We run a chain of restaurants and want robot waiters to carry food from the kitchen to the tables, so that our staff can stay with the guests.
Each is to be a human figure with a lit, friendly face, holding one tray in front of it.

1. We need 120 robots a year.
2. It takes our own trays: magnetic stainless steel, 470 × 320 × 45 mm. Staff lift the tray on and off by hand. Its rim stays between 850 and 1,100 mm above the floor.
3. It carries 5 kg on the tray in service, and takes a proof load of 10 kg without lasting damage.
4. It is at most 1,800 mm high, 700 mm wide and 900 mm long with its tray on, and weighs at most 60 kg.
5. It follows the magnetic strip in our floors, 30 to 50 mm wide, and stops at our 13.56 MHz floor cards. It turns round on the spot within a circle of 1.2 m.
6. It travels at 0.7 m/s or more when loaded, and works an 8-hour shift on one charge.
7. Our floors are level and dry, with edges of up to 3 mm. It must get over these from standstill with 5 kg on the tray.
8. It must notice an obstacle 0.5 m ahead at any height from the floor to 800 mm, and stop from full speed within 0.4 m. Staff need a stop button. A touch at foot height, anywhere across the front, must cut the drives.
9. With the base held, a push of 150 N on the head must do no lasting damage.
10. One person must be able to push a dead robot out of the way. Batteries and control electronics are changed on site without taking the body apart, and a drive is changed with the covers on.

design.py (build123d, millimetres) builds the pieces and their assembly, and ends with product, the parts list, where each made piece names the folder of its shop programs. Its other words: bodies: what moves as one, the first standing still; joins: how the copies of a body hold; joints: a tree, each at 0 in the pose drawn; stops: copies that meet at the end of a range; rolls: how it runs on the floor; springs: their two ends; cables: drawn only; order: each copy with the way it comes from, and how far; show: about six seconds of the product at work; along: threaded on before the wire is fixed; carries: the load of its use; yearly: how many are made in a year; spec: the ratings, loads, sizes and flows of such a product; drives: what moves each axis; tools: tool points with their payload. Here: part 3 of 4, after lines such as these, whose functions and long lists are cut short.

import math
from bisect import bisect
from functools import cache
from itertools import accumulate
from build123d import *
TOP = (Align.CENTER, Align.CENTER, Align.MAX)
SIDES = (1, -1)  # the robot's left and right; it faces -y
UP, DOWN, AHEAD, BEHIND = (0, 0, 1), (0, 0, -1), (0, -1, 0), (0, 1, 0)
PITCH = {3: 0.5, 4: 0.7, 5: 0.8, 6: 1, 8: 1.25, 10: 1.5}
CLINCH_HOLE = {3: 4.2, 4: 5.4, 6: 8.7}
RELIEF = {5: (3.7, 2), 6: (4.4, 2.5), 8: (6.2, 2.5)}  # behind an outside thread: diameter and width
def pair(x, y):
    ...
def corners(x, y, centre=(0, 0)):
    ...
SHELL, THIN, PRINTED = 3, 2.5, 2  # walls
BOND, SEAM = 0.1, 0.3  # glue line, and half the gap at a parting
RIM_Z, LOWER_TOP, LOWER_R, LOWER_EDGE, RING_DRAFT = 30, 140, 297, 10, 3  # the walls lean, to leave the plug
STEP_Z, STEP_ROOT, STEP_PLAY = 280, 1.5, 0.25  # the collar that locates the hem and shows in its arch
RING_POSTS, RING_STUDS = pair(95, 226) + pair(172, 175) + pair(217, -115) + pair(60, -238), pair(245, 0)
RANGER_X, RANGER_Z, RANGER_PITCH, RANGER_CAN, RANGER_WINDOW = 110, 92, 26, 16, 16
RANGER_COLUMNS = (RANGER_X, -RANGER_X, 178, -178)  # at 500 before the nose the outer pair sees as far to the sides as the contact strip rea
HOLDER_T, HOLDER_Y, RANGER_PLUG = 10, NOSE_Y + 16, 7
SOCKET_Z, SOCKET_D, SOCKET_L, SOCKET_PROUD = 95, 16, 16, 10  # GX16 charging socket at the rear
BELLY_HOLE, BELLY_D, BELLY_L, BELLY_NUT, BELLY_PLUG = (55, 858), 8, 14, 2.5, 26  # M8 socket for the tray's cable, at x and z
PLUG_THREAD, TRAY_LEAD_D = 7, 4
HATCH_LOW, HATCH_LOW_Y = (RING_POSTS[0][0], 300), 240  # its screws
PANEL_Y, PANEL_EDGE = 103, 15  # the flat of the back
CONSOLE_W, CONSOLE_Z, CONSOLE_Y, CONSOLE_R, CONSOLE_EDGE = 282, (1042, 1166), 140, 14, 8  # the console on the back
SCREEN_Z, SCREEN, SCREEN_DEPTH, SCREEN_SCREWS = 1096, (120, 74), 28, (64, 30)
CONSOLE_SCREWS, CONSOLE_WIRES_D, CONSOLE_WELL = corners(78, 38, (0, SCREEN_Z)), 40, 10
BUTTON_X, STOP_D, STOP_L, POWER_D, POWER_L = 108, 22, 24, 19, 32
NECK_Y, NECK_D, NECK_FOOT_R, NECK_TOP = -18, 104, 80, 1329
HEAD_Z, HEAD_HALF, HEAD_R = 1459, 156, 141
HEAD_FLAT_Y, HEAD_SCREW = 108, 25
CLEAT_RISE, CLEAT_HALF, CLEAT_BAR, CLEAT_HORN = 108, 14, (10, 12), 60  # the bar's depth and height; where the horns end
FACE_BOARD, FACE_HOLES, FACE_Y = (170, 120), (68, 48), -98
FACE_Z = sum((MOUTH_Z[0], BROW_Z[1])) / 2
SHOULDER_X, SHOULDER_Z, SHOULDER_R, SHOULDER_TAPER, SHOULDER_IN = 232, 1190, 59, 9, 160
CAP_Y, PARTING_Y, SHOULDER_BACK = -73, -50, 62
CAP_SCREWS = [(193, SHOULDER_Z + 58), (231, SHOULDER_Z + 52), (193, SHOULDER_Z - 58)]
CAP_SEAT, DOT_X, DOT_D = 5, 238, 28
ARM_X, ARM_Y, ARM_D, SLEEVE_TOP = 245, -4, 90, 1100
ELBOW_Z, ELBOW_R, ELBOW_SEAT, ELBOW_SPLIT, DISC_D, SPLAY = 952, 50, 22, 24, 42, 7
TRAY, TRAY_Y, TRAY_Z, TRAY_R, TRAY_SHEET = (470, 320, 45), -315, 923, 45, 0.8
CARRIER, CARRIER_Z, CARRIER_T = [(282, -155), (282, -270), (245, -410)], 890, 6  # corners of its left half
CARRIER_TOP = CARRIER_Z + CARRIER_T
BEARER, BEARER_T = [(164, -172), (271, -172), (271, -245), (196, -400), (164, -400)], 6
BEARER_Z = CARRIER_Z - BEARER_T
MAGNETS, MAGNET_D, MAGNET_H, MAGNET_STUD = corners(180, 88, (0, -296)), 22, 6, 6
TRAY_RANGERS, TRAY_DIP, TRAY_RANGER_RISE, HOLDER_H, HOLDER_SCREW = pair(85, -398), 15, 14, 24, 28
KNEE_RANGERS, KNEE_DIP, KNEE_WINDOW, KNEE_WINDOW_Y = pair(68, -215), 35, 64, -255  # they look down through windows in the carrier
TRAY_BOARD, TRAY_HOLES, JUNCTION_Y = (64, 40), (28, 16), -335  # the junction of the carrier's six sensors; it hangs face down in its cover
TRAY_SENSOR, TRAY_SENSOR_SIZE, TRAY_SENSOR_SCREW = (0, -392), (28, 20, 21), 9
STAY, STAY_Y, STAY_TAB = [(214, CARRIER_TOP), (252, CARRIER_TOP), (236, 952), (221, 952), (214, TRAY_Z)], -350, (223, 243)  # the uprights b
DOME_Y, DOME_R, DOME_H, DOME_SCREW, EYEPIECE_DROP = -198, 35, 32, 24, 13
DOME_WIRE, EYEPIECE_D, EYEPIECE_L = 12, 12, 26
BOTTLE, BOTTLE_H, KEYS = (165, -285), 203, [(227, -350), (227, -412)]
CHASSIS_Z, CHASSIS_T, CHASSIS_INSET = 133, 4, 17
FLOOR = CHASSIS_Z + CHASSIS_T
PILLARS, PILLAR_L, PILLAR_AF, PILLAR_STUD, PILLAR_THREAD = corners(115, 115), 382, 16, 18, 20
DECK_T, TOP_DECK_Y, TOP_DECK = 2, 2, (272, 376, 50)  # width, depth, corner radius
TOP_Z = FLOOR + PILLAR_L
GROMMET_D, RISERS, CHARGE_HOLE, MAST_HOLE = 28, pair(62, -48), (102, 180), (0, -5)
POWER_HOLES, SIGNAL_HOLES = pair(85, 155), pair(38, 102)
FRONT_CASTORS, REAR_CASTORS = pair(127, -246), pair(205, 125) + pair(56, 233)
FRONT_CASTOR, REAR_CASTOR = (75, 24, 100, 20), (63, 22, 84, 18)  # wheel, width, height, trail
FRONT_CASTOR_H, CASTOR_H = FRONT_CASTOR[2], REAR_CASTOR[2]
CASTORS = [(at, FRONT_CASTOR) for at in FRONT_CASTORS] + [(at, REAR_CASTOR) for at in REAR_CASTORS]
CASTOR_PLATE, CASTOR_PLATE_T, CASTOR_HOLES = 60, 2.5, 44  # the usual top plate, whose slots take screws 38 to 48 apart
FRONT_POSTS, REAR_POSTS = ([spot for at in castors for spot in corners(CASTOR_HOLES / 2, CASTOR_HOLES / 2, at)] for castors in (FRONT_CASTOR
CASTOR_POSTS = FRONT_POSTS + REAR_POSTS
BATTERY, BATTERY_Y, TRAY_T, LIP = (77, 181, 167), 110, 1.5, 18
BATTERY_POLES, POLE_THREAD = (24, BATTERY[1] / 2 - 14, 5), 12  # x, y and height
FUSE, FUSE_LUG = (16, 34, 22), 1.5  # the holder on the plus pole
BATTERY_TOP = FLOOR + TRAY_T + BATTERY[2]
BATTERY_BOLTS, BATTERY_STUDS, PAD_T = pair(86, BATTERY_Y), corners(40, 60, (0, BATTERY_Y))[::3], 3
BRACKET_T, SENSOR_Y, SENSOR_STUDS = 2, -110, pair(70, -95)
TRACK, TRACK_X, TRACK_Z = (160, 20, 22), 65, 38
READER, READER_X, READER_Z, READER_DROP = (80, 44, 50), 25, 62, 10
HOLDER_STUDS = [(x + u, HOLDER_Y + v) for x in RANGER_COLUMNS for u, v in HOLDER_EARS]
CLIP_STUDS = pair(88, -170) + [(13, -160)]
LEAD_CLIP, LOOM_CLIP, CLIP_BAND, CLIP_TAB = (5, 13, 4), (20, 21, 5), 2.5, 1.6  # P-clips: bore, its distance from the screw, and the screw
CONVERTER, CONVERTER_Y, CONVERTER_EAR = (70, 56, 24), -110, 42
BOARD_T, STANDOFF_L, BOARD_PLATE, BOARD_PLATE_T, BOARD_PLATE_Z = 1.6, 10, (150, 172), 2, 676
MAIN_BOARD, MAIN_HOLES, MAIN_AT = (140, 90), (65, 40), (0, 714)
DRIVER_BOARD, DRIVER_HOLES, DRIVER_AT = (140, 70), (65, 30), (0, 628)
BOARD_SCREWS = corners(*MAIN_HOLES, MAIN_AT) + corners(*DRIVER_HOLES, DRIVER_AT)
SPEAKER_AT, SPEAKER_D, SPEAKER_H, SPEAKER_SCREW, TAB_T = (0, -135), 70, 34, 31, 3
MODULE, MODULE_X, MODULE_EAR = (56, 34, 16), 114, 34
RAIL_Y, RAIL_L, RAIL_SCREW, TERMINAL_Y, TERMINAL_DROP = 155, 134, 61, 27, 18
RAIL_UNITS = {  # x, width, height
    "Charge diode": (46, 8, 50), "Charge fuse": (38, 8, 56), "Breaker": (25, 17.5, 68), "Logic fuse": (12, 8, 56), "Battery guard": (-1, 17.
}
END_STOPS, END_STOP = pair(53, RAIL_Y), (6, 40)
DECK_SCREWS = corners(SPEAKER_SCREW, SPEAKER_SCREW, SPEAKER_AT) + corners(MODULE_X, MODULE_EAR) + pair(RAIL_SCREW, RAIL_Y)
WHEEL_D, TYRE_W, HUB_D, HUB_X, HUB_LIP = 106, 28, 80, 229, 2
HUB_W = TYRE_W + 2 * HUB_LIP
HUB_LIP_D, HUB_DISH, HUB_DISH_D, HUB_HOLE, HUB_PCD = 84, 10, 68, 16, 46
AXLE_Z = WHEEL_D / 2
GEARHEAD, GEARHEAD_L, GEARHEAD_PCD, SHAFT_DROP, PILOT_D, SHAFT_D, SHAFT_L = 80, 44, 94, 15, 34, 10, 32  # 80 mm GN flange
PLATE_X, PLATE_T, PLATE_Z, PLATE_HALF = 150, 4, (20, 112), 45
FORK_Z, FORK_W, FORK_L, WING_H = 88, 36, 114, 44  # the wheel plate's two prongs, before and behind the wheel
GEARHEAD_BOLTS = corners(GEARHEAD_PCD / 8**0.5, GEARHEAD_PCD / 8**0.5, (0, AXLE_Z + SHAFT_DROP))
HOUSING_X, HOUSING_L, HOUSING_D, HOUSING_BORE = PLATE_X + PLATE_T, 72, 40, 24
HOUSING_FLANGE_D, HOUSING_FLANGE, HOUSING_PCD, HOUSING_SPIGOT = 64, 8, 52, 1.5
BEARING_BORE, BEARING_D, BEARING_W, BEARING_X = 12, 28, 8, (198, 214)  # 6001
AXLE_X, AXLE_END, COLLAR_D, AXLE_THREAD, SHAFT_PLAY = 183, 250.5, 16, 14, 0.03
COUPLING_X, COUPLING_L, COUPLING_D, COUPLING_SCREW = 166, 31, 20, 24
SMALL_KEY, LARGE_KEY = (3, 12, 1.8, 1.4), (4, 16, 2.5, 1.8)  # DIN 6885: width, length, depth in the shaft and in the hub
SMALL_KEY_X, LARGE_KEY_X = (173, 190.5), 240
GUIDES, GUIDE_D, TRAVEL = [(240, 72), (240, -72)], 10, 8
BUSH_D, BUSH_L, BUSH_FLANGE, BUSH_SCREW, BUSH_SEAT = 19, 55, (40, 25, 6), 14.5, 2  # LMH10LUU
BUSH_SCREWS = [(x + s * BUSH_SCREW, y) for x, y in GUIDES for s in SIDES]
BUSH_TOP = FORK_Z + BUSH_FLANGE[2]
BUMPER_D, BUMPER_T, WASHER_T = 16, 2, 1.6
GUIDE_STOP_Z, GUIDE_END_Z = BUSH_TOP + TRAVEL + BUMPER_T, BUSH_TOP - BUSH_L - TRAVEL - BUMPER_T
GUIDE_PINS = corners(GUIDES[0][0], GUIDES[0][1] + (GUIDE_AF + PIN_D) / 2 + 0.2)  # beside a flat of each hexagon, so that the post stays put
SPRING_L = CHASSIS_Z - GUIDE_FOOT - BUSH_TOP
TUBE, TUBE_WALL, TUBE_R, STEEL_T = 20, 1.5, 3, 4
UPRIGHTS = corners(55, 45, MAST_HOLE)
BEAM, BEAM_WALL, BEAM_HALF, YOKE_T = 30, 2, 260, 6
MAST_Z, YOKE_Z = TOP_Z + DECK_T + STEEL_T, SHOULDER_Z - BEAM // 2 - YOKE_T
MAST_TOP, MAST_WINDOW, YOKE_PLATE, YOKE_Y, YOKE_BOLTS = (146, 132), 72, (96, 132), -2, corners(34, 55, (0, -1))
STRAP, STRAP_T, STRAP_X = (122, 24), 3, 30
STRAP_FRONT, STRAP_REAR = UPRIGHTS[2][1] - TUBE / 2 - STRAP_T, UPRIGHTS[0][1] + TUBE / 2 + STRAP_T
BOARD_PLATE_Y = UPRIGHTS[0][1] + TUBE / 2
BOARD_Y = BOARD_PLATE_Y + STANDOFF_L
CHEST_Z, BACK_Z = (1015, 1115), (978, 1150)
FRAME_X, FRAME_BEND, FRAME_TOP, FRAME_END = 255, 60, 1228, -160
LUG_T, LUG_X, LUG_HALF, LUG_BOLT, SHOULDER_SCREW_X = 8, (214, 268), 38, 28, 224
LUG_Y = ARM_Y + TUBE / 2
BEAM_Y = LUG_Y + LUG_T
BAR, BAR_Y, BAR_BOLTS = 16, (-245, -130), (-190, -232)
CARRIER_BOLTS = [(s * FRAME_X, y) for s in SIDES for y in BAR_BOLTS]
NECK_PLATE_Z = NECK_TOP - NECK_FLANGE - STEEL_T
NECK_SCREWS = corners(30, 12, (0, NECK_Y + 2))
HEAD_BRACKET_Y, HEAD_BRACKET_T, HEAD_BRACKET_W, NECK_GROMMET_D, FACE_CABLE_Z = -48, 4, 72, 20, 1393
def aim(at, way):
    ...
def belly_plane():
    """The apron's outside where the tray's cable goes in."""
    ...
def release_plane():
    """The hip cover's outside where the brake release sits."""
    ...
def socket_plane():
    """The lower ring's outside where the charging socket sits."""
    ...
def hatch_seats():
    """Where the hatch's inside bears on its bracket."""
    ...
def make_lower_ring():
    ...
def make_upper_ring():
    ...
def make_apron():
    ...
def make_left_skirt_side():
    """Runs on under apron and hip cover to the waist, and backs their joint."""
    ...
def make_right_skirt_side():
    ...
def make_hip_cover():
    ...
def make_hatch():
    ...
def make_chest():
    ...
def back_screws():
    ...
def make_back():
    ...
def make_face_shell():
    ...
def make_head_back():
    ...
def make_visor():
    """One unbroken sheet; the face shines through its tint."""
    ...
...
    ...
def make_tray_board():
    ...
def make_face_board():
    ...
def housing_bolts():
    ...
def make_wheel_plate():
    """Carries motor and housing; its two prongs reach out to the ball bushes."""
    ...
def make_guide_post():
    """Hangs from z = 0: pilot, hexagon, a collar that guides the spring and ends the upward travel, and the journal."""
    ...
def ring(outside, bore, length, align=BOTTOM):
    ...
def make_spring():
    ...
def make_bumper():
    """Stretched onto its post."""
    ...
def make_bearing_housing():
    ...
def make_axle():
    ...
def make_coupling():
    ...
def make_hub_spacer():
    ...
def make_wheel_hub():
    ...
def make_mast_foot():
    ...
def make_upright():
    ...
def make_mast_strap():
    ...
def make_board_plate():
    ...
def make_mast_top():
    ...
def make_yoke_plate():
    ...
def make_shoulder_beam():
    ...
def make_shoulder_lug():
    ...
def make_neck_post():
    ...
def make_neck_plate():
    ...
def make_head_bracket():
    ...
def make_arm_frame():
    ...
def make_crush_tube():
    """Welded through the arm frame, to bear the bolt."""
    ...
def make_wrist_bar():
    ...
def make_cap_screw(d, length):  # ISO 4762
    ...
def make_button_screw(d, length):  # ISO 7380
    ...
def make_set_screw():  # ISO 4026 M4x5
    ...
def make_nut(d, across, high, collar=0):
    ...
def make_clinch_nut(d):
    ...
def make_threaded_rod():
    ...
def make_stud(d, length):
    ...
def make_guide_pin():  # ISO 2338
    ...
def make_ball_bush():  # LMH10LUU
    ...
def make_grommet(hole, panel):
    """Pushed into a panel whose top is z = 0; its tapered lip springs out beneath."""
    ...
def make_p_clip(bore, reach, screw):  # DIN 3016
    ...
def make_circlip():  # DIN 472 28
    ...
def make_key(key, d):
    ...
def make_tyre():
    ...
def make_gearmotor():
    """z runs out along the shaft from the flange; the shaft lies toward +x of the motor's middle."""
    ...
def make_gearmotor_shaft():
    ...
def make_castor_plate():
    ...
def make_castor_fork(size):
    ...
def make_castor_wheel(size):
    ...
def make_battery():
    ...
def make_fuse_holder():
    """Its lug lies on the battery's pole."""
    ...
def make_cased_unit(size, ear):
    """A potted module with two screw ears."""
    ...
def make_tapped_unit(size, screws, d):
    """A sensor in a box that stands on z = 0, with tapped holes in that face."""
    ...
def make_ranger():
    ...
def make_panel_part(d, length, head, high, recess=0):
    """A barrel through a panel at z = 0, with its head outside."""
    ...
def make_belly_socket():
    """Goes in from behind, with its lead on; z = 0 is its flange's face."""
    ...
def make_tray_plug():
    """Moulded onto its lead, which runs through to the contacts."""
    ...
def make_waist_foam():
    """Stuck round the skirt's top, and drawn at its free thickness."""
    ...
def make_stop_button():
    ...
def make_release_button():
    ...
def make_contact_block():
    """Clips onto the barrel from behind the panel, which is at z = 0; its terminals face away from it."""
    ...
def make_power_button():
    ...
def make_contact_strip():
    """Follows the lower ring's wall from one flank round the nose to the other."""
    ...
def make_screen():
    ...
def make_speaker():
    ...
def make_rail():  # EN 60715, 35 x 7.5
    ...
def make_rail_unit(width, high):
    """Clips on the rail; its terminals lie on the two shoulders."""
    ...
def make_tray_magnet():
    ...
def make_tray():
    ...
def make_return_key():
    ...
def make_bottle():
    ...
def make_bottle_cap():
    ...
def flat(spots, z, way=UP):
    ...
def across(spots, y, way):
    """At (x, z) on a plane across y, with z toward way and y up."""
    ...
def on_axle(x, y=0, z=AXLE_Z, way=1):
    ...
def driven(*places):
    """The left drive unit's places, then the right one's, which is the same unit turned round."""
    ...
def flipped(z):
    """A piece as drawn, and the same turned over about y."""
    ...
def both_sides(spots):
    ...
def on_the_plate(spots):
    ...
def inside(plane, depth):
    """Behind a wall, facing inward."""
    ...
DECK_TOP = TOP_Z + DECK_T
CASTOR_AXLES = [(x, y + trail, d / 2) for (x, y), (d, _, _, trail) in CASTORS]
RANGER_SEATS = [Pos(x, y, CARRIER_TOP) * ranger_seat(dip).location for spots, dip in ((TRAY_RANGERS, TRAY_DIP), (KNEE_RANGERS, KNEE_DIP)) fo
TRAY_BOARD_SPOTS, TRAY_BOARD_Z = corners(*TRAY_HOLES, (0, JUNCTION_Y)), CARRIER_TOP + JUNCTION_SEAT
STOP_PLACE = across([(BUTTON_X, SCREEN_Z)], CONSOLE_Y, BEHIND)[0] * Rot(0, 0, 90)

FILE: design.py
CHEST_SPOTS = [p for z in CHEST_Z for p in pair(STRAP_X, z)]
CLEAT_SPOTS = corners(CLEAT_HALF, CLEAT_RISE, (0, HEAD_Z))
HEAD_SPOTS = [(0, HEAD_Z + s * HEAD_SCREW) for s in SIDES]
FACE_SPOTS = corners(*FACE_HOLES, (0, FACE_Z))
ARM_SPOTS = both_sides([(FRAME_X, SHOULDER_Z + s * LUG_BOLT) for s in SIDES])
CLIP_SPOT = back_screws()[0]
BAR_Z, DOME_Z = BATTERY_TOP + PAD_T, CARRIER_Z - EYEPIECE_DROP
BATTERIES = pair(BATTERY[0] / 2 + 0.5, BATTERY_Y)
POLES = [(x + s * BATTERY_POLES[0], y + BATTERY_POLES[1], BATTERY_TOP + BATTERY_POLES[2]) for x, y in BATTERIES for s in SIDES]
CURVED_WALL = SHELL + 0.18  # a flat nut or flange bears on a hollow wall with its rim
PLUG_SEAT = BELLY_L - CURVED_WALL - PLUG_THREAD

if __name__ == "__main__":
    m3x6, m3x8, m3x12, m4x8, m4x10, m4x12, m6x16 = (make_button_screw(*size) for size in ((3, 6), (3, 8), (3, 12), (4, 8), (4, 10), (4, 12), (6, 16)))
    nut4, nut5, nut6 = make_nut(4, 7, 3.2, 1.8), make_nut(5, 8, 4.7, 1.5), make_nut(6, 10, 5.2, 1.8)
    insert3, insert4, module = ring(4, 3, 6, TOP), ring(5, 4, 8, TOP), make_cased_unit(MODULE, MODULE_EAR)

    def copies(piece, places):
        return [place * piece for place in places]

    def on_the_rail(name):
        x, width, high = RAIL_UNITS[name]
        return Pos(x, RAIL_Y, DECK_TOP) * make_rail_unit(width, high)

    assembly = Compound(children=[
        Pos(0, 0, CHASSIS_Z) * make_chassis(),  # Chassis-1
        *copies(make_stud(4, 14), flat(DOWN_STUDS, FLOOR, DOWN) + flat(UP_STUDS, CHASSIS_Z) + flat(BATTERY_STUDS, FLOOR + TRAY_T, DOWN)),  # Stud
        *copies(nut4, flat(HOLDER_STUDS, CHASSIS_Z - TAB_T, DOWN) + flat(SENSOR_STUDS, CHASSIS_Z - BRACKET_T, DOWN) + flat(CLIP_STUDS, CHASSIS_Z - CLIP_TAB, DOWN) + flat(UP_STUDS[:2], FLOOR + TAB_T) + flat(RING_STUDS, LOWER_TOP) + flat(BATTERY_STUDS, CHASSIS_Z, DOWN)),  # Stud nut
        *copies(make_clinch_nut(6), flat(BATTERY_BOLTS, CHASSIS_Z, DOWN)),  # Clinch nut M6
        *copies(make_grommet(GROMMET_D, CHASSIS_T), flat(RISERS + [CHARGE_HOLE], FLOOR)),  # Chassis grommet
        *copies(make_p_clip(*LEAD_CLIP), [p * Rot(0, 0, 180 * k) for k, p in enumerate(flat(CLIP_STUDS, CHASSIS_Z, DOWN))]),  # Lead clip
        *copies(make_stud(6, 16), flat(CASTOR_POSTS, FLOOR, DOWN)),  # Castor stud
        *copies(make_front_castor_post(), flat(FRONT_POSTS, FRONT_CASTOR_H)),  # Front castor post
        *copies(make_castor_plate(), flat(FRONT_CASTORS, FRONT_CASTOR_H)),  # Front castor plate
        *copies(make_castor_fork(FRONT_CASTOR), flat(FRONT_CASTORS, FRONT_CASTOR_H)),  # Front castor fork
        *copies(make_castor_wheel(FRONT_CASTOR), [on_axle(*axle) for axle in CASTOR_AXLES[:2]]),  # Front castor wheel
        *copies(make_castor_post(), flat(REAR_POSTS, CASTOR_H)),  # Castor post
        *copies(make_castor_plate(), flat(REAR_CASTORS, CASTOR_H)),  # Castor plate
        *copies(make_castor_fork(REAR_CASTOR), flat(REAR_CASTORS, CASTOR_H)),  # Castor fork
        *copies(make_castor_wheel(REAR_CASTOR), [on_axle(*axle) for axle in CASTOR_AXLES[2:]]),  # Castor wheel
        *copies(m6x16, flat(FRONT_POSTS, FRONT_CASTOR_H - CASTOR_PLATE_T, DOWN) + flat(REAR_POSTS, CASTOR_H - CASTOR_PLATE_T, DOWN)),  # Castor screw
        Location() * make_sensor_bracket(),  # Sensor bracket-1
        *copies(make_tapped_unit(TRACK, pair(TRACK_X, 0), 4), across([(0, TRACK_Z)], SENSOR_Y, AHEAD)),  # Track sensor
        *copies(make_tapped_unit(READER, pair(READER_X, READER_DROP), 4), across([(0, READER_Z - READER_DROP)], SENSOR_Y + BRACKET_T, BEHIND)),  # Card reader
        *copies(m4x8, across(pair(TRACK_X, TRACK_Z), SENSOR_Y + BRACKET_T, BEHIND) + across(pair(READER_X, READER_Z), SENSOR_Y, AHEAD)),  # Sensor screw
        *copies(make_base_ranger_holder(), flat([(x, HOLDER_Y) for x in RANGER_COLUMNS], CHASSIS_Z)),  # Base ranger holder
        *copies(make_ranger(), [p * Rot(0, 0, 90) for p in across([(x, RANGER_Z) for x in RANGER_COLUMNS], HOLDER_Y + HOLDER_T / 2, AHEAD)] + RANGER_SEATS),  # Ranger
        # drive units
        *copies(make_wheel_plate(), driven(Location())),  # Wheel plate
        *copies(make_ball_bush(), driven(*flat(GUIDES, FORK_Z))),  # Ball bush
        *copies(make_cap_screw(4, 6), driven(*flat(BUSH_SCREWS, FORK_Z + BUSH_SEAT))),  # Bush screw
        *copies(make_gearmotor(), driven(on_axle(PLATE_X))),  # Gearmotor
        *copies(make_gearmotor_shaft(), driven(on_axle(PLATE_X))),  # Gearmotor shaft
        *copies(make_cap_screw(5, 60), driven(*[on_axle(HOUSING_X, y, z) for y, z in GEARHEAD_BOLTS])),  # Motor screw
        *copies(nut5, driven(*[on_axle(PLATE_X - GEARHEAD_L, y, z, -1) for y, z in GEARHEAD_BOLTS])),  # Motor nut
        *copies(make_bearing_housing(), driven(on_axle(HOUSING_X))),  # Bearing housing
        *copies(make_stud(5, 20), driven(*[on_axle(PLATE_X, y, z) for y, z in housing_bolts()])),  # Housing stud
        *copies(nut5, driven(*[on_axle(HOUSING_X + HOUSING_FLANGE, y, z) for y, z in housing_bolts()])),  # Housing nut
        *copies(ring(BEARING_D, 17.7, BEARING_W), driven(*map(on_axle, BEARING_X))),  # Bearing outer ring
        *copies(ring(17.1, BEARING_BORE, BEARING_W), driven(*map(on_axle, BEARING_X))),  # Bearing inner ring
        *copies(make_circlip(), driven(on_axle(BEARING_X[1] + BEARING_W + 0.05))),  # Circlip
        *copies(make_axle(), driven(on_axle(AXLE_X))),  # Axle
        *copies(make_key(SMALL_KEY, SHAFT_D), driven(*map(on_axle, SMALL_KEY_X))),  # Coupling key
        *copies(make_key(LARGE_KEY, BEARING_BORE), driven(on_axle(LARGE_KEY_X))),  # Wheel key
        *copies(make_coupling(), driven(on_axle(COUPLING_X))),  # Coupling
        *copies(make_set_screw(), driven(Pos(COUPLING_X + COUPLING_SCREW, 0, AXLE_Z + COUPLING_D / 2))),  # Set screw
        *copies(make_hub_spacer(), driven(on_axle(BEARING_X[1] + BEARING_W))),  # Hub spacer
        *copies(make_wheel_hub(), driven(on_axle(HUB_X))),  # Wheel hub
        *copies(make_tyre(), driven(on_axle(HUB_X + HUB_LIP))),  # Tyre
        *copies(ring(20, 5.3, 2), driven(on_axle(HUB_X + HUB_W - HUB_DISH))),  # Hub washer
        *copies(make_cap_screw(5, 12), driven(on_axle(HUB_X + HUB_W - HUB_DISH + 2))),  # Hub screw
        *copies(make_guide_post(), driven(*flat(GUIDES, CHASSIS_Z))),  # Guide post

        *copies(make_guide_pin(), flat(GUIDE_PINS, FLOOR, DOWN)),  # Guide pin
        *copies(make_bumper(), driven(*[Pos(x, y, z) for x, y in GUIDES for z in (GUIDE_STOP_Z - BUMPER_T, GUIDE_END_Z)])),  # Bumper
        *copies(make_spring(), driven(*flat(GUIDES, BUSH_TOP))),  # Spring
        *copies(ring(18, 6.4, WASHER_T), driven(*flat(GUIDES, GUIDE_END_Z, DOWN)) + driven(*flat(GUIDES, FLOOR))),  # Guide washer
        *copies(m6x16, driven(*flat(GUIDES, GUIDE_END_Z - WASHER_T, DOWN)) + driven(*flat(GUIDES, FLOOR + WASHER_T))),  # Guide screw
        # supply and deck
        Pos(0, BATTERY_Y, FLOOR) * make_battery_tray(),  # Battery tray-1
        *copies(make_battery(), flat(BATTERIES, FLOOR + TRAY_T)),  # Battery
        Pos(POLES[0]) * make_fuse_holder(),  # Fuse holder-1
        *copies(make_button_screw(5, 10), [Pos(x, y, z + FUSE_LUG * (k == 0)) for k, (x, y, z) in enumerate(POLES)]),  # Pole screw
        Pos(0, BATTERY_Y, BATTERY_TOP) * make_battery_pad(),  # Battery pad-1
        Pos(0, BATTERY_Y, BAR_Z) * make_battery_bar(),  # Battery bar-1
        *copies(make_threaded_rod(), flat(BATTERY_BOLTS, BAR_Z + STEEL_T + 13)),  # Battery rod
        *copies(nut6, flat(BATTERY_BOLTS, BAR_Z + STEEL_T)),  # Battery nut
        Pos(0, CONVERTER_Y, FLOOR) * make_cased_unit(CONVERTER, CONVERTER_EAR),  # Converter-1
        *copies(make_pillar(), flat(PILLARS, FLOOR)),  # Pillar
        *copies(make_cap_screw(8, 20), flat(PILLARS, CHASSIS_Z, DOWN)),  # Pillar screw
        *copies(make_nut(8, 13, 6.8, 2.4), flat(PILLARS, MAST_Z)),  # Pillar nut
        Pos(0, 0, TOP_Z) * make_top_deck(),  # Top deck-1
        *copies(make_grommet(GROMMET_D, DECK_T), flat(SIGNAL_HOLES + POWER_HOLES, DECK_TOP)),  # Deck grommet
        *copies(make_clinch_nut(4), flat(DECK_SCREWS, TOP_Z, DOWN) + across(pair(*HATCH_LOW), HATCH_LOW_Y - BRACKET_T, AHEAD)),  # Clinch nut M4
        Pos(*SPEAKER_AT, DECK_TOP) * make_speaker(),  # Speaker-1
        Pos(MODULE_X, 0, DECK_TOP) * Rot(0, 0, 90) * module,  # Voice module-1
        Pos(-MODULE_X, 0, DECK_TOP) * Rot(0, 0, 90) * module,  # Radio receiver-1
        Pos(0, RAIL_Y, DECK_TOP) * make_rail(),  # Rail-1
        *copies(m4x8, flat(DECK_SCREWS[:8], DECK_TOP + TAB_T) + flat(DECK_SCREWS[8:], DECK_TOP + 1)),  # Deck screw
        on_the_rail("Charge diode"),  # Charge diode-1
        on_the_rail("Charge fuse"),  # Charge fuse-1
        on_the_rail("Breaker"),  # Breaker-1
        on_the_rail("Logic fuse"),  # Logic fuse-1
        on_the_rail("Battery guard"),  # Battery guard-1
        on_the_rail("Terminal block"),  # Terminal block-1
        *copies(make_rail_unit(*END_STOP), flat(END_STOPS, DECK_TOP)),  # End stop
        # mast, boards and yoke
        Pos(0, 0, DECK_TOP) * make_mast_foot(),  # Mast foot-1
        *copies(make_upright(), flat(UPRIGHTS, MAST_Z)),  # Upright
        Pos(0, 0, YOKE_Z - YOKE_T) * make_mast_top(),  # Mast top-1
        *copies(make_mast_strap(), across([(0, z) for z in BACK_Z], STRAP_REAR, AHEAD) + across([(0, z) for z in CHEST_Z], STRAP_FRONT, BEHIND)),  # Mast strap
        *copies(make_board_plate(), across([(0, 0)], BOARD_PLATE_Y + BOARD_PLATE_T, AHEAD)),  # Board plate
        *copies(ring(CLINCH_HOLE[3], 3, STANDOFF_L), across(BOARD_SCREWS, BOARD_PLATE_Y, BEHIND)),  # Standoff
        *copies(make_main_board(), on_the_plate([MAIN_AT])),  # Main board
        *copies(make_driver_board(), on_the_plate([DRIVER_AT])),  # Driver board
        *copies(m3x6, across(BOARD_SCREWS, BOARD_Y + BOARD_T, BEHIND) + across(FACE_SPOTS, FACE_Y + BOARD_T, BEHIND) + flat(TRAY_BOARD_SPOTS, TRAY_BOARD_Z - BOARD_T, DOWN)),  # Board screw
        Pos(0, 0, YOKE_Z) * make_yoke_plate(),  # Yoke plate-1
        Pos(0, BEAM_Y + BEAM / 2, SHOULDER_Z) * make_shoulder_beam(),  # Shoulder beam-1
        *copies(make_shoulder_lug(), [p * across([(0, SHOULDER_Z)], BEAM_Y, AHEAD)[0] for p in flipped(SHOULDER_Z)]),  # Shoulder lug
        Pos(0, NECK_Y, YOKE_Z + YOKE_T) * make_neck_post(),  # Neck post-1
        Pos(0, 0, NECK_PLATE_Z) * make_neck_plate(),  # Neck plate-1
        *copies(make_cap_screw(6, 12), flat(YOKE_BOLTS, YOKE_Z + YOKE_T)),  # Yoke screw
        # base rings and skirt
        Location() * make_lower_ring(),  # Lower ring-1
        Location() * make_contact_strip(),  # Contact strip-1
        socket_plane().location * make_panel_part(SOCKET_D, SOCKET_L, 19, SOCKET_PROUD, 13),  # Charging socket-1
        inside(socket_plane(), CURVED_WALL) * make_nut(SOCKET_D, 19, 3),  # Socket nut-1
        Location() * make_upper_ring(),  # Upper ring-1
        *copies(make_ring_post(), flat(RING_POSTS, STEP_Z - SHELL, DOWN)),  # Ring post
        *copies(m4x12, flat(RING_POSTS[:2], STEP_Z + BRACKET_T) + flat(RING_POSTS[2:], STEP_Z)),  # Ring screw
        *copies(nut5, flat(RING_POSTS, CHASSIS_Z, DOWN) + [aim((x, STRAP_REAR - STRAP_T - CLIP_TAB * ((x, z) == CLIP_SPOT), z), AHEAD) for x, z in back_screws()] + across(HEAD_SPOTS, HEAD_BRACKET_Y, AHEAD)),  # Post nut
        Location() * make_hatch_bracket(),  # Hatch bracket-1
        Location() * make_left_skirt_side(),  # Left skirt side-1
        Location() * make_right_skirt_side(),  # Right skirt side-1
        Location() * make_apron(),  # Apron-1
        inside(belly_plane(), CURVED_WALL) * make_belly_socket(),  # Belly socket-1
        belly_plane().location * make_nut(BELLY_D, 10, BELLY_NUT),  # Belly nut-1
        belly_plane().offset(PLUG_SEAT).location * make_tray_plug(),  # Tray plug-1
        Location() * make_hip_cover(),  # Hip cover-1
        release_plane().location * make_release_button(),  # Release button-1
        inside(release_plane(), CURVED_WALL) * make_nut(STOP_D, 27, 5),  # Release button nut-1
        release_plane().location * make_contact_block(),  # Release contacts-1
        Location() * make_waist_foam(),  # Waist foam-1
        Location() * make_hatch(),  # Hatch-1
        Location() * make_hatch_tongue(),  # Hatch tongue-1
        *copies(make_p_clip(*LOOM_CLIP), across([CLIP_SPOT], STRAP_REAR - STRAP_T, AHEAD)),  # Loom clip
        *copies(m4x10, [aim((x, y + SHELL, z), BEHIND) for x, y, z in hatch_seats()] + across(back_screws(), PANEL_Y, BEHIND) + across(HEAD_SPOTS, HEAD_FLAT_Y, BEHIND)),  # Cover screw
        # torso
        Location() * make_chest(),  # Chest-1
        Location() * make_chest_mount(),  # Chest mount-1
        Location() * make_left_seam_strip(),  # Left seam strip-1
        Location() * make_right_seam_strip(),  # Right seam strip-1
        *copies(insert4, across(CHEST_SPOTS, STRAP_FRONT, BEHIND) + across(CLEAT_SPOTS, HEAD_BRACKET_Y, BEHIND) + across(both_sides(shoulder_screws()), BEAM_Y, AHEAD) + across(CONSOLE_SCREWS, PANEL_Y, AHEAD)),  # Insert M4
        *copies(m4x10, across(CHEST_SPOTS, STRAP_FRONT + STRAP_T, BEHIND) + across(CLEAT_SPOTS, HEAD_BRACKET_Y + HEAD_BRACKET_T, BEHIND)),  # Cleat screw
        *copies(make_back_post(), across(back_screws(), PANEL_Y - SHELL, AHEAD)),  # Back post
        Location() * make_back(),  # Back-1
        Location() * make_console(),  # Console-1
        *copies(m4x10, across(CONSOLE_SCREWS, PANEL_Y - SHELL, AHEAD)),  # Console screw
        *copies(make_screen(), across([(0, SCREEN_Z)], CONSOLE_Y, BEHIND)),  # Touch screen
        *copies(m3x8, across(corners(*SCREEN_SCREWS, (0, SCREEN_Z)), CONSOLE_Y - THIN, AHEAD)),  # Screen screw
        STOP_PLACE * make_stop_button(),  # Stop button-1
        STOP_PLACE * make_contact_block(),  # Stop contacts-1
        aim((BUTTON_X, CONSOLE_Y - THIN, SCREEN_Z), AHEAD) * make_nut(STOP_D, 27, 5),  # Stop button nut-1
        *copies(make_power_button(), across([(-BUTTON_X, SCREEN_Z)], CONSOLE_Y, BEHIND)),  # Power button
        aim((-BUTTON_X, CONSOLE_Y - THIN, SCREEN_Z), AHEAD) * make_nut(POWER_D, 22, 3),  # Power button nut-1
        # arms
        Location() * make_left_shoulder(),  # Left shoulder-1
        Location() * make_right_shoulder(),  # Right shoulder-1
        *copies(make_cap_screw(4, 16), across(both_sides(shoulder_screws()), LUG_Y, AHEAD)),  # Shoulder screw
        Location() * make_left_shoulder_cap(),  # Left shoulder cap-1
        Location() * make_right_shoulder_cap(),  # Right shoulder cap-1
        *copies(make_shoulder_dot(), across(pair(DOT_X, SHOULDER_Z), CAP_Y + 2 - BOND / 2, AHEAD)),  # Shoulder dot
        *copies(insert3, across(both_sides(CAP_SCREWS), PARTING_Y, AHEAD) + across(FACE_SPOTS, FACE_Y, BEHIND) + flat(carrier_inserts(), CARRIER_TOP, DOWN) + flat(TRAY_BOARD_SPOTS, TRAY_BOARD_Z, DOWN) + flat(pair(DOME_SCREW, DOME_Y), CARRIER_Z)),  # Insert M3
        *copies(make_cap_screw(3, 10), across(both_sides(CAP_SCREWS), PARTING_Y - CAP_SEAT, AHEAD)),  # Cap screw
        *copies(make_arm_frame(), flat(pair(FRAME_X, 0), 0)),  # Arm frame
        *copies(make_wrist_bar(), flat(pair(FRAME_X, 0), ELBOW_Z)),  # Wrist bar
        *copies(make_crush_tube(), across(ARM_SPOTS, LUG_Y, AHEAD)),  # Crush tube
        *copies(make_cap_screw(6, 30), across(ARM_SPOTS, LUG_Y - TUBE, AHEAD)),  # Arm bolt
        *copies(make_sleeve(), flat(pair(ARM_X, ARM_Y), ELBOW_Z + ELBOW_SEAT + BOND)),  # Sleeve
        *copies(make_forearm(), map(forearm_place, SIDES)),  # Forearm
        *copies(make_elbow(), map(forearm_place, SIDES)),  # Elbow
        *copies(make_elbow_disc(), [forearm_place(1), forearm_place(-1) * Rot(0, 180, 0)]),  # Elbow disc
        Location() * make_left_hand(),  # Left hand-1
        Location() * make_right_hand(),  # Right hand-1
        # carrier and tray
        Pos(0, 0, CARRIER_Z) * make_carrier(),  # Carrier-1
        *copies(make_tray_stay(), across([(0, 0)], STAY_Y + CARRIER_T / 2, AHEAD) + across([(0, 0)], STAY_Y - CARRIER_T / 2, BEHIND)),  # Tray stay
        *copies(make_bearer(), [p * Pos(0, 0, BEARER_Z) for p in flipped(BEARER_Z + BEARER_T / 2)]),  # Bearer
        *copies(make_spacer(), flat(CARRIER_BOLTS, CARRIER_Z)),  # Spacer
        *copies(make_button_screw(6, 20), flat(CARRIER_BOLTS, BEARER_Z, DOWN)),  # Bearer bolt
        *copies(make_tray_post(), flat(MAGNETS, CARRIER_TOP)),  # Tray post
        *copies(make_button_screw(4, 20), flat(MAGNETS, BEARER_Z, DOWN)),  # Tray post screw
        *copies(make_tray_magnet(), flat(MAGNETS, TRAY_Z - MAGNET_H)),  # Tray magnet
        *copies(make_tray_ranger_holder(), flat(TRAY_RANGERS, CARRIER_TOP)),  # Tray ranger holder
        *copies(make_knee_ranger_holder(), flat(KNEE_RANGERS, CARRIER_TOP)),  # Knee ranger holder
        Pos(0, JUNCTION_Y, CARRIER_TOP) * make_junction_cover(),  # Junction cover-1
        *copies(make_tray_board(), flat([(0, JUNCTION_Y)], TRAY_BOARD_Z, DOWN)),  # Tray board
        Pos(*TRAY_SENSOR, CARRIER_TOP) * make_tapped_unit(TRAY_SENSOR_SIZE, pair(TRAY_SENSOR_SCREW, 0), 3),  # Tray sensor-1
        Pos(0, DOME_Y, CARRIER_Z) * make_sensor_dome(),  # Sensor dome-1
        aim((0, DOME_Y - DOME_R, DOME_Z), AHEAD) * make_panel_part(EYEPIECE_D, EYEPIECE_L, 19, 3, 9),  # Infrared sensor-1
        *copies(m3x12, flat(carrier_screws(), CARRIER_Z, DOWN) + flat(pair(DOME_SCREW, DOME_Y), CARRIER_TOP)),  # Carrier screw
        Pos(0, TRAY_Y, TRAY_Z) * make_tray(),  # Tray-1
        *copies(make_return_key(), flat(KEYS, TRAY_Z + TRAY[2])),  # Return key
        Pos(*BOTTLE, TRAY_Z + TRAY_SHEET) * make_bottle(),  # Bottle-1
        Pos(*BOTTLE, TRAY_Z + TRAY_SHEET + BOTTLE_H + 2) * make_bottle_cap(),  # Bottle cap-1
        # neck and head
        Location() * make_collar(),  # Collar-1
        Location() * make_neck(),  # Neck-1
        Location() * make_head_bracket(),  # Head bracket-1
        *copies(make_grommet(NECK_GROMMET_D, HEAD_BRACKET_T), flat([(0, NECK_Y)], NECK_TOP + HEAD_BRACKET_T) + across([(0, FACE_CABLE_Z)], HEAD_BRACKET_Y, AHEAD)),  # Neck grommet
        *copies(m4x12, flat(NECK_SCREWS, NECK_TOP + HEAD_BRACKET_T)),  # Neck screw
        *copies(make_head_post(), across(HEAD_SPOTS, HEAD_FLAT_Y - THIN, AHEAD)),  # Head post
        Location() * make_face_shell(),  # Face shell-1
        Location() * make_visor(),  # Visor-1
        Location() * make_face_mask(),  # Face mask-1
        Location() * make_light_guide(),  # Light guide-1
        *copies(make_face_board(), across([(0, FACE_Z)], FACE_Y + BOARD_T, AHEAD)),  # Face board
        *copies(make_head_cleat(), flipped(HEAD_Z)),  # Head cleat
        *copies(make_ear(), flipped(HEAD_Z)),  # Ear
        Location() * make_head_back(),  # Head back-1
    ])


# ================================================================ The product

WHITE, BLUE, BLACK = "#f4f4f6", "#0b68d0", "#16171a"
STEEL, STRONG_STEEL, SHEET_ALU, BAR_ALU, FREE = "mild steel S235", "structural steel S355", "aluminium 5052-H32", "aluminium 6061-T6", "free-cutting steel 11SMnPb30"


def n(name, first=1, last=None):
    return [f"{name}-{k}" for k in range(first, (last or first) + 1)]


def of_unit(name, unit, each=1):
    """The copies of a piece in the left (0) or right (1) unit."""
    return n(name, unit * each + 1, (unit + 1) * each)


def thread(d, start, end, male=False, pitch=None):
    return {"male": male, "d": d, "pitch": pitch or PITCH[d], "from": list(start), "to": list(end)}


def tapped(d, spots, depth):
    return [thread(d, (x, y, 0), (x, y, depth)) for x, y in spots]


MADE = [  # material, finish, pieces
    ("ABS", f"{BLUE} plastic", "Lower ring, Upper ring, Left skirt side, Right skirt side, Hatch"),
    ("ABS", f"{WHITE} plastic", "Apron, Hip cover, Chest, Back, Face shell, Head back"),
    ("ABS", f"{BLACK} plastic", "Face mask"),
    ("ABS", f"{BLUE} paint", "Sleeve"),
    ("acrylic", "#8c0a12 clear", "Visor"),  # a red filter, which looks black over the mask
    ("acrylic", "clear", "Carrier, Tray stay"),
    ("resin", "#ff2a14 plastic", "Light guide"),
    ("PA12", f"{WHITE} paint", "Neck, Console, Left shoulder, Right shoulder, Shoulder dot, Forearm, Elbow, Left hand, Right hand"),
    ("PA12", f"{BLUE} paint", "Ear, Collar, Left shoulder cap, Right shoulder cap, Elbow disc"),
    ("PA12", f"{BLACK} paint", "Sensor dome, Tray ranger holder, Knee ranger holder, Base ranger holder"),
    ("PA12", "light grey plastic", "Head cleat, Chest mount, Left seam strip, Right seam strip, Hatch tongue, Junction cover"),
    (SHEET_ALU, "aluminium", "Chassis, Top deck, Sensor bracket, Battery tray"),
    (BAR_ALU, "aluminium", "Pillar, Ring post, Back post, Head post, Castor post, Front castor post, Tray post, Bearer, Bearing housing, Wheel hub"),
    (STRONG_STEEL, "zinc steel", "Wheel plate"),
    (STRONG_STEEL, "dark grey paint", "Arm frame"),
    (STEEL, "zinc steel", "Battery bar, Hatch bracket, Head bracket"),
    (STEEL, "dark grey paint", "Mast foot, Upright, Mast top, Mast strap, Board plate, Yoke plate, Shoulder beam, Shoulder lug, Neck post, Neck plate, Crush tube, Wrist bar"),
    (FREE, "zinc steel", "Spacer, Hub spacer, Coupling"),
    ("steel C45", "blackened steel", "Axle, Guide post"),
    ("stainless steel 304", "stainless steel", "Spring"),
    ("rubber NR", "black rubber", "Bumper, Battery pad"),
    ("FR4", "green plastic", "Main board, Driver board, Tray board, Face board"),
]
THREADS = {
    **{name: [thread(tap, (0, 0, 0), (0, 0, deep)), thread(d, (0, 0, length + RELIEF[d][1]), (0, 0, length + stud), True)] for name, (_, length, d, stud, tap, deep) in HEX_POSTS.items()},
    "Wrist bar": [thread(6, (0, y, -BAR / 2), (0, y, BAR / 2)) for y in BAR_BOLTS],
}
# Screws that have no nylon-insert nut come with a locking patch, and so do the studs of castors, spacers and magnets, and the battery rods.
# Those that bear on a plastic cover are tightened to 0.4 N m.
STANDARD = {
    "STUD M4x14": "Stud", "STUD M5x20": "Housing stud", "STUD M6x16": "Castor stud", "ISO2338 4x10": "Guide pin",
    "ISO10511 M4": "Stud nut", "ISO7040 M5": "Motor nut, Housing nut, Post nut", "ISO7040 M6": "Battery nut", "ISO7040 M8": "Pillar nut",
    "CLINCH M4": "Clinch nut M4", "CLINCH M6": "Clinch nut M6", "STANDOFF M3x10": "Standoff", "INSERT M3x6": "Insert M3", "INSERT M4x8": "Insert M4",
    "ISO4762 M3x10": "Cap screw", "ISO4762 M4x6": "Bush screw", "ISO4762 M4x16": "Shoulder screw", "ISO4762 M5x12": "Hub screw", "ISO4762 M5x60": "Motor screw",
    "ISO4762 M6x12": "Yoke screw", "ISO4762 M6x30": "Arm bolt",
    "ROD M6x200": "Battery rod", "ISO4762 M8x20": "Pillar screw", "ISO4026 M4x5": "Set screw", "BEARING 6001": "Bearing outer ring, Bearing inner ring",
    "ISO7380 M3x6": "Board screw", "ISO7380 M3x8": "Screen screw", "ISO7380 M3x12": "Carrier screw", "ISO7380 M4x8": "Sensor screw, Deck screw",
    "ISO7380 M4x10": "Cover screw, Cleat screw, Console screw", "ISO7380 M4x12": "Ring screw, Neck screw", "ISO7380 M4x20": "Tray post screw",
    "ISO7380 M5x10": "Pole screw", "ISO7380 M6x16": "Castor screw, Guide screw", "ISO7380 M6x20": "Bearer bolt",
}
POLE_TOP = BATTERY[2] + BATTERY_POLES[2]
MOTOR = "DC gear motor 24 V 25 W, 20:1 spur gearbox, 150 rpm, with Hall encoder"
LARGE_CASTOR, CASTOR = "swivel castor 75 mm with top plate 60 x 60, trail 20, 50 kg", "swivel castor 63 mm with top plate 60 x 60, trail 18, 40 kg"
BOUGHT = {  # what it is, material, finish, grams, threads
    "Gearmotor": (MOTOR, "aluminium", "dark grey paint", 1450),
    "Gearmotor shaft": (MOTOR, "steel", "steel", 45),
    "Front castor plate": (LARGE_CASTOR, "steel", "zinc steel", 85),
    "Front castor fork": (LARGE_CASTOR, "steel", "zinc steel", 95),
    "Front castor wheel": (LARGE_CASTOR, "TPU", "dark grey rubber", 85),
    "Castor plate": (CASTOR, "steel", "zinc steel", 85),
    "Castor fork": (CASTOR, "steel", "zinc steel", 80),
    "Castor wheel": (CASTOR, "TPU", "dark grey rubber", 60),
    "Tyre": ("polyurethane stretch-on tyre 106 x 28, for a hub of 80", "TPU", "black rubber", 125),
    "Ball bush": ("sealed flanged linear ball bearing LMH10LUU, 10 x 19 x 55", "steel", "steel", 75),
    "Guide washer": ("captive washer ISO 10673 L for M6, 18 x 1.6", "steel", "zinc steel", 3),
    "Circlip": ("circlip DIN 472 28 x 1.2", "spring steel", "blackened steel", 2),
    "Coupling key": ("parallel key DIN 6885 A 3 x 3 x 12", "steel", "steel", 1),
    "Wheel key": ("parallel key DIN 6885 A 4 x 4 x 16", "steel", "steel", 2),
    "Hub washer": ("penny washer 5.3 x 20 x 2", "steel", "zinc steel", 5),
    "Chassis grommet": ("push-in rubber cable grommet 28 x 22, groove 4", "rubber", "black rubber", 3),
    "Deck grommet": ("push-in rubber cable grommet 28 x 22, groove 2", "rubber", "black rubber", 2),
    "Neck grommet": ("push-in rubber cable grommet 20 x 14, groove 4", "rubber", "black rubber", 2),
    "Belly socket": ("M8 8-pole panel socket, rear mounting, with moulded lead, 1.5 A", "brass", "chrome", 9, [thread(BELLY_D, (0, 0, 0), (0, 0, -BELLY_L), True, 1)]),
    "Belly nut": ("panel nut M8 x 1", "brass", "chrome", 1, [thread(BELLY_D, (0, 0, 0), (0, 0, BELLY_NUT), False, 1)]),
    "Tray plug": ("M8 8-pole plug with moulded lead, 1.5 A", "TPU", "black plastic", 7, [thread(BELLY_D, (0, 0, 0), (0, 0, PLUG_THREAD), False, 1)]),
    "Waist foam": ("self-adhesive EPDM foam tape 8 x 6", "foam", "black rubber", 5),
    "Lead clip": ("rubber-lined P-clip DIN 3016 5 x 12", "steel", "zinc steel", 4),
    "Loom clip": ("rubber-lined P-clip DIN 3016 20 x 12", "steel", "zinc steel", 10),
    "Battery": ("sealed lead-acid traction battery 6-DZF-20, 12 V, 24 Ah in 10 h, with terminal boots", "ABS", "dark grey plastic", 6200, [thread(5, (x, y, POLE_TOP - POLE_THREAD), (x, y, POLE_TOP)) for x, y in pair(*BATTERY_POLES[:2])]),
    "Fuse holder": ("battery-post fuse holder with blade fuse 10 A 32 V", "PA6", "black plastic", 20),
    "Converter": ("potted DC-DC converter 24 V to 12 V 3 A", "aluminium", "aluminium", 130),
    "Rail": ("top-hat rail EN 60715 35 x 7.5", "steel", "zinc steel", 42),
    "Charge diode": ("clip-on diode terminal 5 A 100 V", "PA6", "grey plastic", 15),
    "Charge fuse": ("clip-on fuse terminal with fuse 4 A 5 x 20", "PA6", "black plastic", 18),
    "Logic fuse": ("clip-on fuse terminal with fuse 2 A 5 x 20", "PA6", "black plastic", 18),
    "Breaker": ("clip-on DC circuit breaker 10 A 60 V", "PA6", "white plastic", 105),
    "Battery guard": ("clip-on low-voltage disconnect 24 V 5 A, off at 22 V", "PA6", "light grey plastic", 55),
    "Terminal block": ("clip-on terminal block, 3 poles of 4 ways and one of 8, 24 A", "PA6", "grey plastic", 65),
    "End stop": ("clip-on end stop for top-hat rail", "PA6", "grey plastic", 8),
    "Speaker": ("loudspeaker 77 mm 8 ohm 5 W", "steel", "black paint", 170),
    "Voice module": ("MP3 voice module with amplifier 12 V 5 W", "ABS", "black plastic", 35),
    "Radio receiver": ("2.4 GHz remote receiver module 5 V 0.2 W", "ABS", "black plastic", 25),
    "Track sensor": ("16-point magnetic guide sensor 12 V 0.6 W", "aluminium", "black paint", 130, tapped(4, pair(TRACK_X, 0), 8)),
    "Card reader": ("13.56 MHz card reader 12 V 1 W", "ABS", "black plastic", 110, tapped(4, pair(READER_X, READER_DROP), 8)),
    "Ranger": ("ultrasonic sensor HC-SR04 5 V 15 mA", "FR4", "#1c2440 plastic", 9),
    "Infrared sensor": ("infrared proximity sensor 12 mm, 5 V 25 mA", "brass", "chrome", 18),
    "Tray sensor": ("optical tray-in-place sensor 5 V 20 mA", "ABS", "black plastic", 12, tapped(3, pair(TRAY_SENSOR_SCREW, 0), 8)),
    "Touch screen": ("5 inch touch screen 12 V 2.5 W", "ABS", "black plastic", 210, tapped(3, corners(*SCREEN_SCREWS), 7)),
    "Stop button": ("emergency stop switch 22 mm, latching, normally closed, 3 A", "PA6", "red plastic", 45, [thread(STOP_D, (0, 0, 0), (0, 0, -14), True, 1)]),
    "Stop button nut": ("panel nut M22 x 1", "PA6", "black plastic", 2, [thread(STOP_D, (0, 0, 0), (0, 0, 5), False, 1)]),
    "Stop contacts": ("clip-on contact block for a 22 mm switch, 1 normally closed, positive opening, 10 A", "PA6", "black plastic", 15),
    "Release button": ("push switch 22 mm, flush, spring return", "PA6", "black plastic", 20, [thread(STOP_D, (0, 0, 0), (0, 0, -14), True, 1)]),
    "Release button nut": ("panel nut M22 x 1", "PA6", "black plastic", 2, [thread(STOP_D, (0, 0, 0), (0, 0, 5), False, 1)]),
    "Release contacts": ("clip-on contact block for a 22 mm switch, 2 normally closed, 10 A", "PA6", "black plastic", 20),
    "Contact strip": ("self-adhesive pressure-sensitive contact strip 28 x 12, 1.05 m, for bends from 60 mm radius, with lead, 8.2 kohm at its end", "rubber", "black rubber", 220),
    "Power button": ("lit latching push switch 19 mm, 24 V 5 A", "stainless steel", "stainless steel", 22, [thread(POWER_D, (0, 0, 0), (0, 0, -14), True, 1)]),
    "Power button nut": ("panel nut M19 x 1", "brass", "chrome", 3, [thread(POWER_D, (0, 0, 0), (0, 0, 3), False, 1)]),
    "Charging socket": ("GX16 3-pole charging socket with female contacts, 5 A", "zinc", "chrome", 14, [thread(SOCKET_D, (0, 0, 0), (0, 0, -10), True, 1)]),
    "Socket nut": ("panel nut M16 x 1", "brass", "chrome", 3, [thread(SOCKET_D, (0, 0, 0), (0, 0, 3), False, 1)]),
    "Tray magnet": ("rubber-coated ferrite pot magnet 22 x 6 with stud M4 x 6, 6 N", "steel", "black rubber", 10, [thread(4, (0, 0, 0), (0, 0, -MAGNET_STUD), True)]),
    "Tray": ("deep-drawn catering tray 470 x 320 x 45, magnetic stainless steel", "stainless steel 430", "stainless steel", 1100),
    "Return key": ("wireless call key with its own coin cell, self-adhesive", "ABS", "white plastic", 20),
    "Bottle": ("water bottle 0.5 l", "PET", "clear", 520),
    "Bottle cap": ("bottle cap 28 mm", "HDPE", f"{BLUE} plastic", 2),
}
pieces = {name: {"folder": name.lower().replace(" ", "_"), "material": material, "finish": finish} for material, finish, names in MADE for name in names.split(", ")}
pieces |= {name: {"bought": size} for size, names in STANDARD.items() for name in names.split(", ")}
pieces |= {name: dict(zip(("bought", "material", "finish", "grams", "threads"), facts)) for name, facts in BOUGHT.items()}
for name, threads in THREADS.items():
    pieces[name]["threads"] = threads
pieces["Circlip"]["flexible"] = True
pieces["Bottle"]["prop"] = pieces["Bottle cap"]["prop"] = True

bodies, joints, stops, springs, drives = {"frame": ["Chassis-1"]}, [], [], [], []

for unit, (name, side) in enumerate(zip(("left", "right"), SIDES)):
    carriage, wheel = f"{name} carriage", f"{name} wheel"
    bodies[carriage] = [c for piece, each in (("Wheel plate", 1), ("Ball bush", 2), ("Bush screw", 4), ("Gearmotor", 1), ("Motor screw", 4), ("Motor nut", 4), ("Bearing housing", 1), ("Housing stud", 4), ("Housing nut", 4), ("Bearing outer ring", 2), ("Circlip", 1)) for c in of_unit(piece, unit, each)]
    bodies[wheel] = [c for piece, each in (("Axle", 1), ("Gearmotor shaft", 1), ("Bearing inner ring", 2), ("Coupling key", 2), ("Wheel key", 1), ("Coupling", 1), ("Set screw", 1), ("Hub spacer", 1), ("Wheel hub", 1), ("Tyre", 1), ("Hub washer", 1), ("Hub screw", 1)) for c in of_unit(piece, unit, each)]
    joints += [
        {"name": f"{name} suspension", "type": "slide", "on": "frame", "moves": carriage, "at": [side * GUIDES[0][0], 0, BUSH_TOP - BUSH_L / 2], "axis": UP, "range": [-TRAVEL, TRAVEL]},
        {"name": wheel, "type": "hinge", "on": carriage, "moves": wheel, "at": [side * BEARING_X[1], 0, AXLE_Z], "axis": [1, 0, 0]},
    ]
    stops += [
        {"joint": f"{name} suspension", "at": TRAVEL, "between": [f"Ball bush-{2 * unit + 1}", f"Bumper-{4 * unit + 1}"]},
        {"joint": f"{name} suspension", "at": -TRAVEL, "between": [f"Ball bush-{2 * unit + 1}", f"Bumper-{4 * unit + 2}"]},
    ]
    springs += [{"copy": copy, "from": [carriage, [side * x, side * y, BUSH_TOP]], "to": ["frame", [side * x, side * y, BUSH_TOP + SPRING_L]]} for copy, (x, y) in zip(of_unit("Spring", unit, 2), GUIDES)]
    drives.append({"joint": wheel, "by": of_unit("Gearmotor", unit) + of_unit("Gearmotor shaft", unit), "rated": 1.47, "peak": 2.9, "speed": 900, "brake": False})
CORNERS = [f"{row} {side}" for row in ("front", "rear", "tail") for side in ("left", "right")]
CASTOR_PARTS = [[f"{kind} {part}-{k + 1}" for part in ("plate", "fork", "wheel")] for kind, spots in (("Front castor", FRONT_CASTORS), ("Castor", REAR_CASTORS)) for k in range(len(spots))]
for name, ((x, y), size), axle, (_, fork, wheel) in zip(CORNERS, CASTORS, CASTOR_AXLES, CASTOR_PARTS):
    bodies[f"{name} fork"], bodies[f"{name} castor"] = [fork], [wheel]
    joints += [
        {"name": f"{name} swivel", "type": "hinge", "on": "frame", "moves": f"{name} fork", "at": [x, y, size[2] - 10], "axis": UP},
        {"name": f"{name} castor", "type": "hinge", "on": f"{name} fork", "moves": f"{name} castor", "at": list(axle), "axis": [1, 0, 0]},
    ]


def joined(how, parts, hosts):
    """Shares the parts out evenly among the hosts."""
    return [[part, hosts[k * len(hosts) // len(parts)], how] for k, part in enumerate(parts)]


SHOULDERS, CAPS = ["Left shoulder-1", "Right shoulder-1"], ["Left shoulder cap-1", "Right shoulder cap-1"]
HANDS, SKIRT_SIDES = ["Left hand-1", "Right hand-1"], ["Left skirt side-1", "Right skirt side-1"]
SEAM_STRIPS = ["Left seam strip-1", "Right seam strip-1"]
CARRIER_HOLDERS = n("Tray ranger holder", 1, 2) + n("Knee ranger holder", 1, 2)
RAIL_COPIES = [*(f"{name}-1" for name in RAIL_UNITS), *n("End stop", 1, 2)]
joins = [
    # self-clinching parts
    *joined("press", n("Stud", 1, 17) + n("Castor stud", 1, 24) + n("Clinch nut M6", 1, 2), n("Chassis")),
    *joined("press", n("Stud", 18, 19), n("Battery tray")),
    *joined("press", n("Standoff", 1, 8), n("Board plate")),
    *joined("press", n("Clinch nut M4", 1, 10), n("Top deck")),
    *joined("press", n("Clinch nut M4", 11, 12), n("Hatch bracket")),
    *joined("press", n("Housing stud", 1, 8), n("Wheel plate", 1, 2)),
    # interference fits
    *joined("press", n("Guide pin", 1, 4), n("Chassis")),
    *joined("press", n("Bearing inner ring", 1, 4), n("Axle", 1, 2)),
    *joined("press", n("Tyre", 1, 2), n("Wheel hub", 1, 2)),
    *joined("press", n("Bumper", 1, 8), n("Guide post", 1, 4)),
    # knurled inserts, melted in with a hot tip
    *joined("press", n("Insert M4", 1, 4), n("Chest mount")),
    *joined("press", n("Insert M4", 5, 8), n("Head cleat", 1, 2)),
    *joined("press", n("Insert M4", 9, 12), SHOULDERS),
    *joined("press", n("Insert M4", 13, 16), n("Console")),
    *joined("press", n("Insert M3", 1, 6), SHOULDERS),
    *joined("press", n("Insert M3", 11, 18), CARRIER_HOLDERS),
    *joined("press", n("Insert M3", 19, 24), n("Junction cover")),
    *joined("press", n("Insert M3", 25, 26), n("Sensor dome")),
    *joined("press", n("Bottle cap"), n("Bottle")),
    *joined("snap", n("Chassis grommet", 1, 3), n("Chassis")),
    *joined("snap", n("Deck grommet", 1, 4), n("Top deck")),
    *joined("snap", n("Neck grommet", 1, 2), n("Head bracket")),
    *joined("snap", n("Circlip", 1, 2), n("Bearing housing", 1, 2)),
    *joined("snap", RAIL_COPIES, n("Rail")),
    *joined("snap", n("Stop contacts") + n("Release contacts"), n("Stop button") + n("Release button")),
    # MIG fillet welds
    *joined("weld", n("Upright", 1, 4), n("Mast foot")),
    *joined("weld", n("Upright", 1, 4), n("Mast top")),
    *[[strap, upright, "weld"] for strap in n("Mast strap", 1, 2) + n("Board plate") for upright in n("Upright", 1, 2)],
    *[[strap, upright, "weld"] for strap in n("Mast strap", 3, 4) for upright in n("Upright", 3, 4)],
    *joined("weld", n("Shoulder lug", 1, 2) + n("Yoke plate"), n("Shoulder beam")),
    *joined("weld", n("Yoke plate") + n("Neck plate"), n("Neck post")),
    *joined("weld", n("Wrist bar", 1, 2), n("Arm frame", 1, 2)),
    *joined("weld", n("Crush tube", 1, 4), n("Arm frame", 1, 2)),
    # methacrylate adhesive, as between laminated halves; strips and cleats are set flush with their shell's trimmed edge, and a jig holds the chest mount to it; the contact strip has its own tape
    *[[side, other, "glue"] for side in SKIRT_SIDES for other in ("Upper ring-1", "Apron-1", "Hip cover-1")],
    *joined("glue", n("Hatch tongue"), n("Hatch")),
    *joined("glue", n("Chest mount") + SEAM_STRIPS, n("Chest")),
    *joined("glue", n("Visor") + n("Head cleat", 1, 2) + n("Ear", 1, 2), n("Face shell")),
    *joined("glue", n("Visor") + n("Light guide"), n("Face mask")),
    *joined("glue", n("Insert M3", 7, 10), n("Light guide")),
    *joined("glue", n("Collar"), n("Neck")),
    *joined("glue", n("Shoulder dot", 1, 2), CAPS),
    *[join for piece in ("Sleeve", "Elbow", "Elbow disc") for join in joined("glue", n(piece, 1, 2), n("Forearm", 1, 2))],
    *joined("glue", n("Ranger", 1, 8), n("Base ranger holder", 1, 4) + CARRIER_HOLDERS),
    *joined("glue", n("Contact strip"), n("Lower ring")),
    *joined("glue", n("Infrared sensor"), n("Sensor dome")),
    *joined("glue", n("Tray stay", 1, 2), n("Carrier")),
    # contact adhesive, and the tapes' own
    *joined("glue", n("Battery pad"), n("Battery bar")),
    *joined("glue", n("Apron") + n("Hip cover"), n("Waist foam")),
    *joined("glue", n("Return key", 1, 2), n("Tray")),
    # the magnets only keep the tray from creeping: it lifts off with 24 N more than its weight at most
    *[["Tray-1", magnet, "magnet"] for magnet in n("Tray magnet", 1, 4)],
    ["Bottle-1", "Tray-1", "rests"],
]


def put(parts, way=None, travel=40, **more):
    return {"put": [parts] if isinstance(parts, str) else parts, **({"from": list(way), "travel": travel} if way else {}), **more}


def built(name, *steps):
    """Built aside as a group."""
    return {"group": name, "steps": list(steps)}


def guide_screw_steps(pair_of, way):
    """Two screws, each with its captive washer."""
    screws = zip(of_unit("Guide screw", pair_of, 2), of_unit("Guide washer", pair_of, 2))
    return [step for screw, washer in screws for step in (built(screw, put(washer), put(screw, way)), put(f"@{screw}", way))]


def drive_steps(unit, side):
    out, back = (side, 0, 0), (-side, 0, 0)
    one = lambda piece, each=1: of_unit(piece, unit, each)
    rings = [list(bearing) for bearing in zip(one("Bearing inner ring", 2), one("Bearing outer ring", 2))]
    keys, bumpers = one("Coupling key", 2), one("Bumper", 4)
    return [
        built(f"axle {unit}", put(one("Axle")), put(rings[0], back), put(rings[1], out, 60), put(keys[1], DOWN, 20), put(one("Coupling"), back), put(one("Set screw"), UP, 20)),
        built(f"housing {unit}", put(one("Bearing housing")), put(f"@axle {unit}", out, 80), put(one("Circlip"), out)),
        built(f"motor {unit}", put(one("Gearmotor") + one("Gearmotor shaft")), put(keys[0], DOWN, 30)),
        *[built(post, put(post), put(bumper, DOWN, 90)) for post, bumper in zip(one("Guide post", 2), bumpers[::2])],
        built(f"wheel {unit}", put(one("Wheel hub")), put(one("Tyre"), out)),
        built(
            f"drive {unit}",
            put(one("Wheel plate")), put(one("Housing stud", 4), back),
            put(f"@motor {unit}", path=[[-3 * side, 0, 0], [0, 0, -110]]),
            put(f"@housing {unit}", out, 130), put(one("Housing nut", 4), out, 120),
            put(one("Motor screw", 4), out, 170), put(one("Motor nut", 4), back, 110),
            put(one("Hub spacer"), out, 50), put(one("Wheel key"), DOWN, 40), put(f"@wheel {unit}", out, 50), put(one("Hub washer"), out), put(one("Hub screw"), out),
            put(one("Ball bush", 2), UP, 80), put(one("Bush screw", 4), UP),
        ),
        # the posts are screwed to the bare chassis from above, and stay there
        *[put(f"@{post}", DOWN, 140) for post in one("Guide post", 2)], *guide_screw_steps(unit + 2, UP),
        # the unit slides onto them and is kept by two screws from below, so it comes off again with all covers on
        put(one("Spring", 2), DOWN, 130), put(f"@drive {unit}", DOWN, 150), put(bumpers[1::2], DOWN, 20), *guide_screw_steps(unit, DOWN),
    ]


def arm_steps(unit, side):
    out = (side, 0, 0)
    one = lambda piece, each=1: of_unit(piece, unit, each)
    return [
        built(f"shoulder {unit}", put(SHOULDERS[unit]), put(of_unit("Insert M4", unit + 4, 2), AHEAD, 90), put(one("Insert M3", 3), AHEAD, 20)),
        put(f"@shoulder {unit}", out, 140),
        put(one("Shoulder screw", 2), AHEAD, 90),
        built(
            f"arm {unit}",
            put(one("Arm frame")), put(one("Crush tube", 2), AHEAD), put(one("Wrist bar"), AHEAD, 50), put(one("Forearm"), AHEAD, 300), put(one("Elbow"), BEHIND, 60),
            put(one("Sleeve"), UP, 280), put(one("Elbow disc"), out, 20), put(HANDS[unit], AHEAD, 100),
        ),
        put(f"@arm {unit}", path=[[0, 0, -150], [side * 150, 0, 0]]),
        put(one("Arm bolt", 2), AHEAD, 90),
        built(f"cap {unit}", put(CAPS[unit]), put(one("Shoulder dot"), AHEAD, 15)),
        put(f"@cap {unit}", path=[[0, -4, 0], [side * 20, 0, 0], [0, -140, 0]]),
        put(one("Cap screw", 3), AHEAD, 130),
    ]


order = [
    put("Chassis-1"), put(n("Stud", 1, 13) + n("Castor stud", 1, 24) + n("Guide pin", 1, 4) + n("Chassis grommet", 1, 3), UP), put(n("Stud", 14, 17) + n("Clinch nut M6", 1, 2), DOWN),
    built("battery tray", put("Battery tray-1"), put(n("Stud", 18, 19), UP)), put("@battery tray", UP), put(n("Stud nut", 18, 19), DOWN), put(n("Battery rod", 1, 2), UP),
    put("Converter-1", UP), put(n("Stud nut", 14, 15), UP),
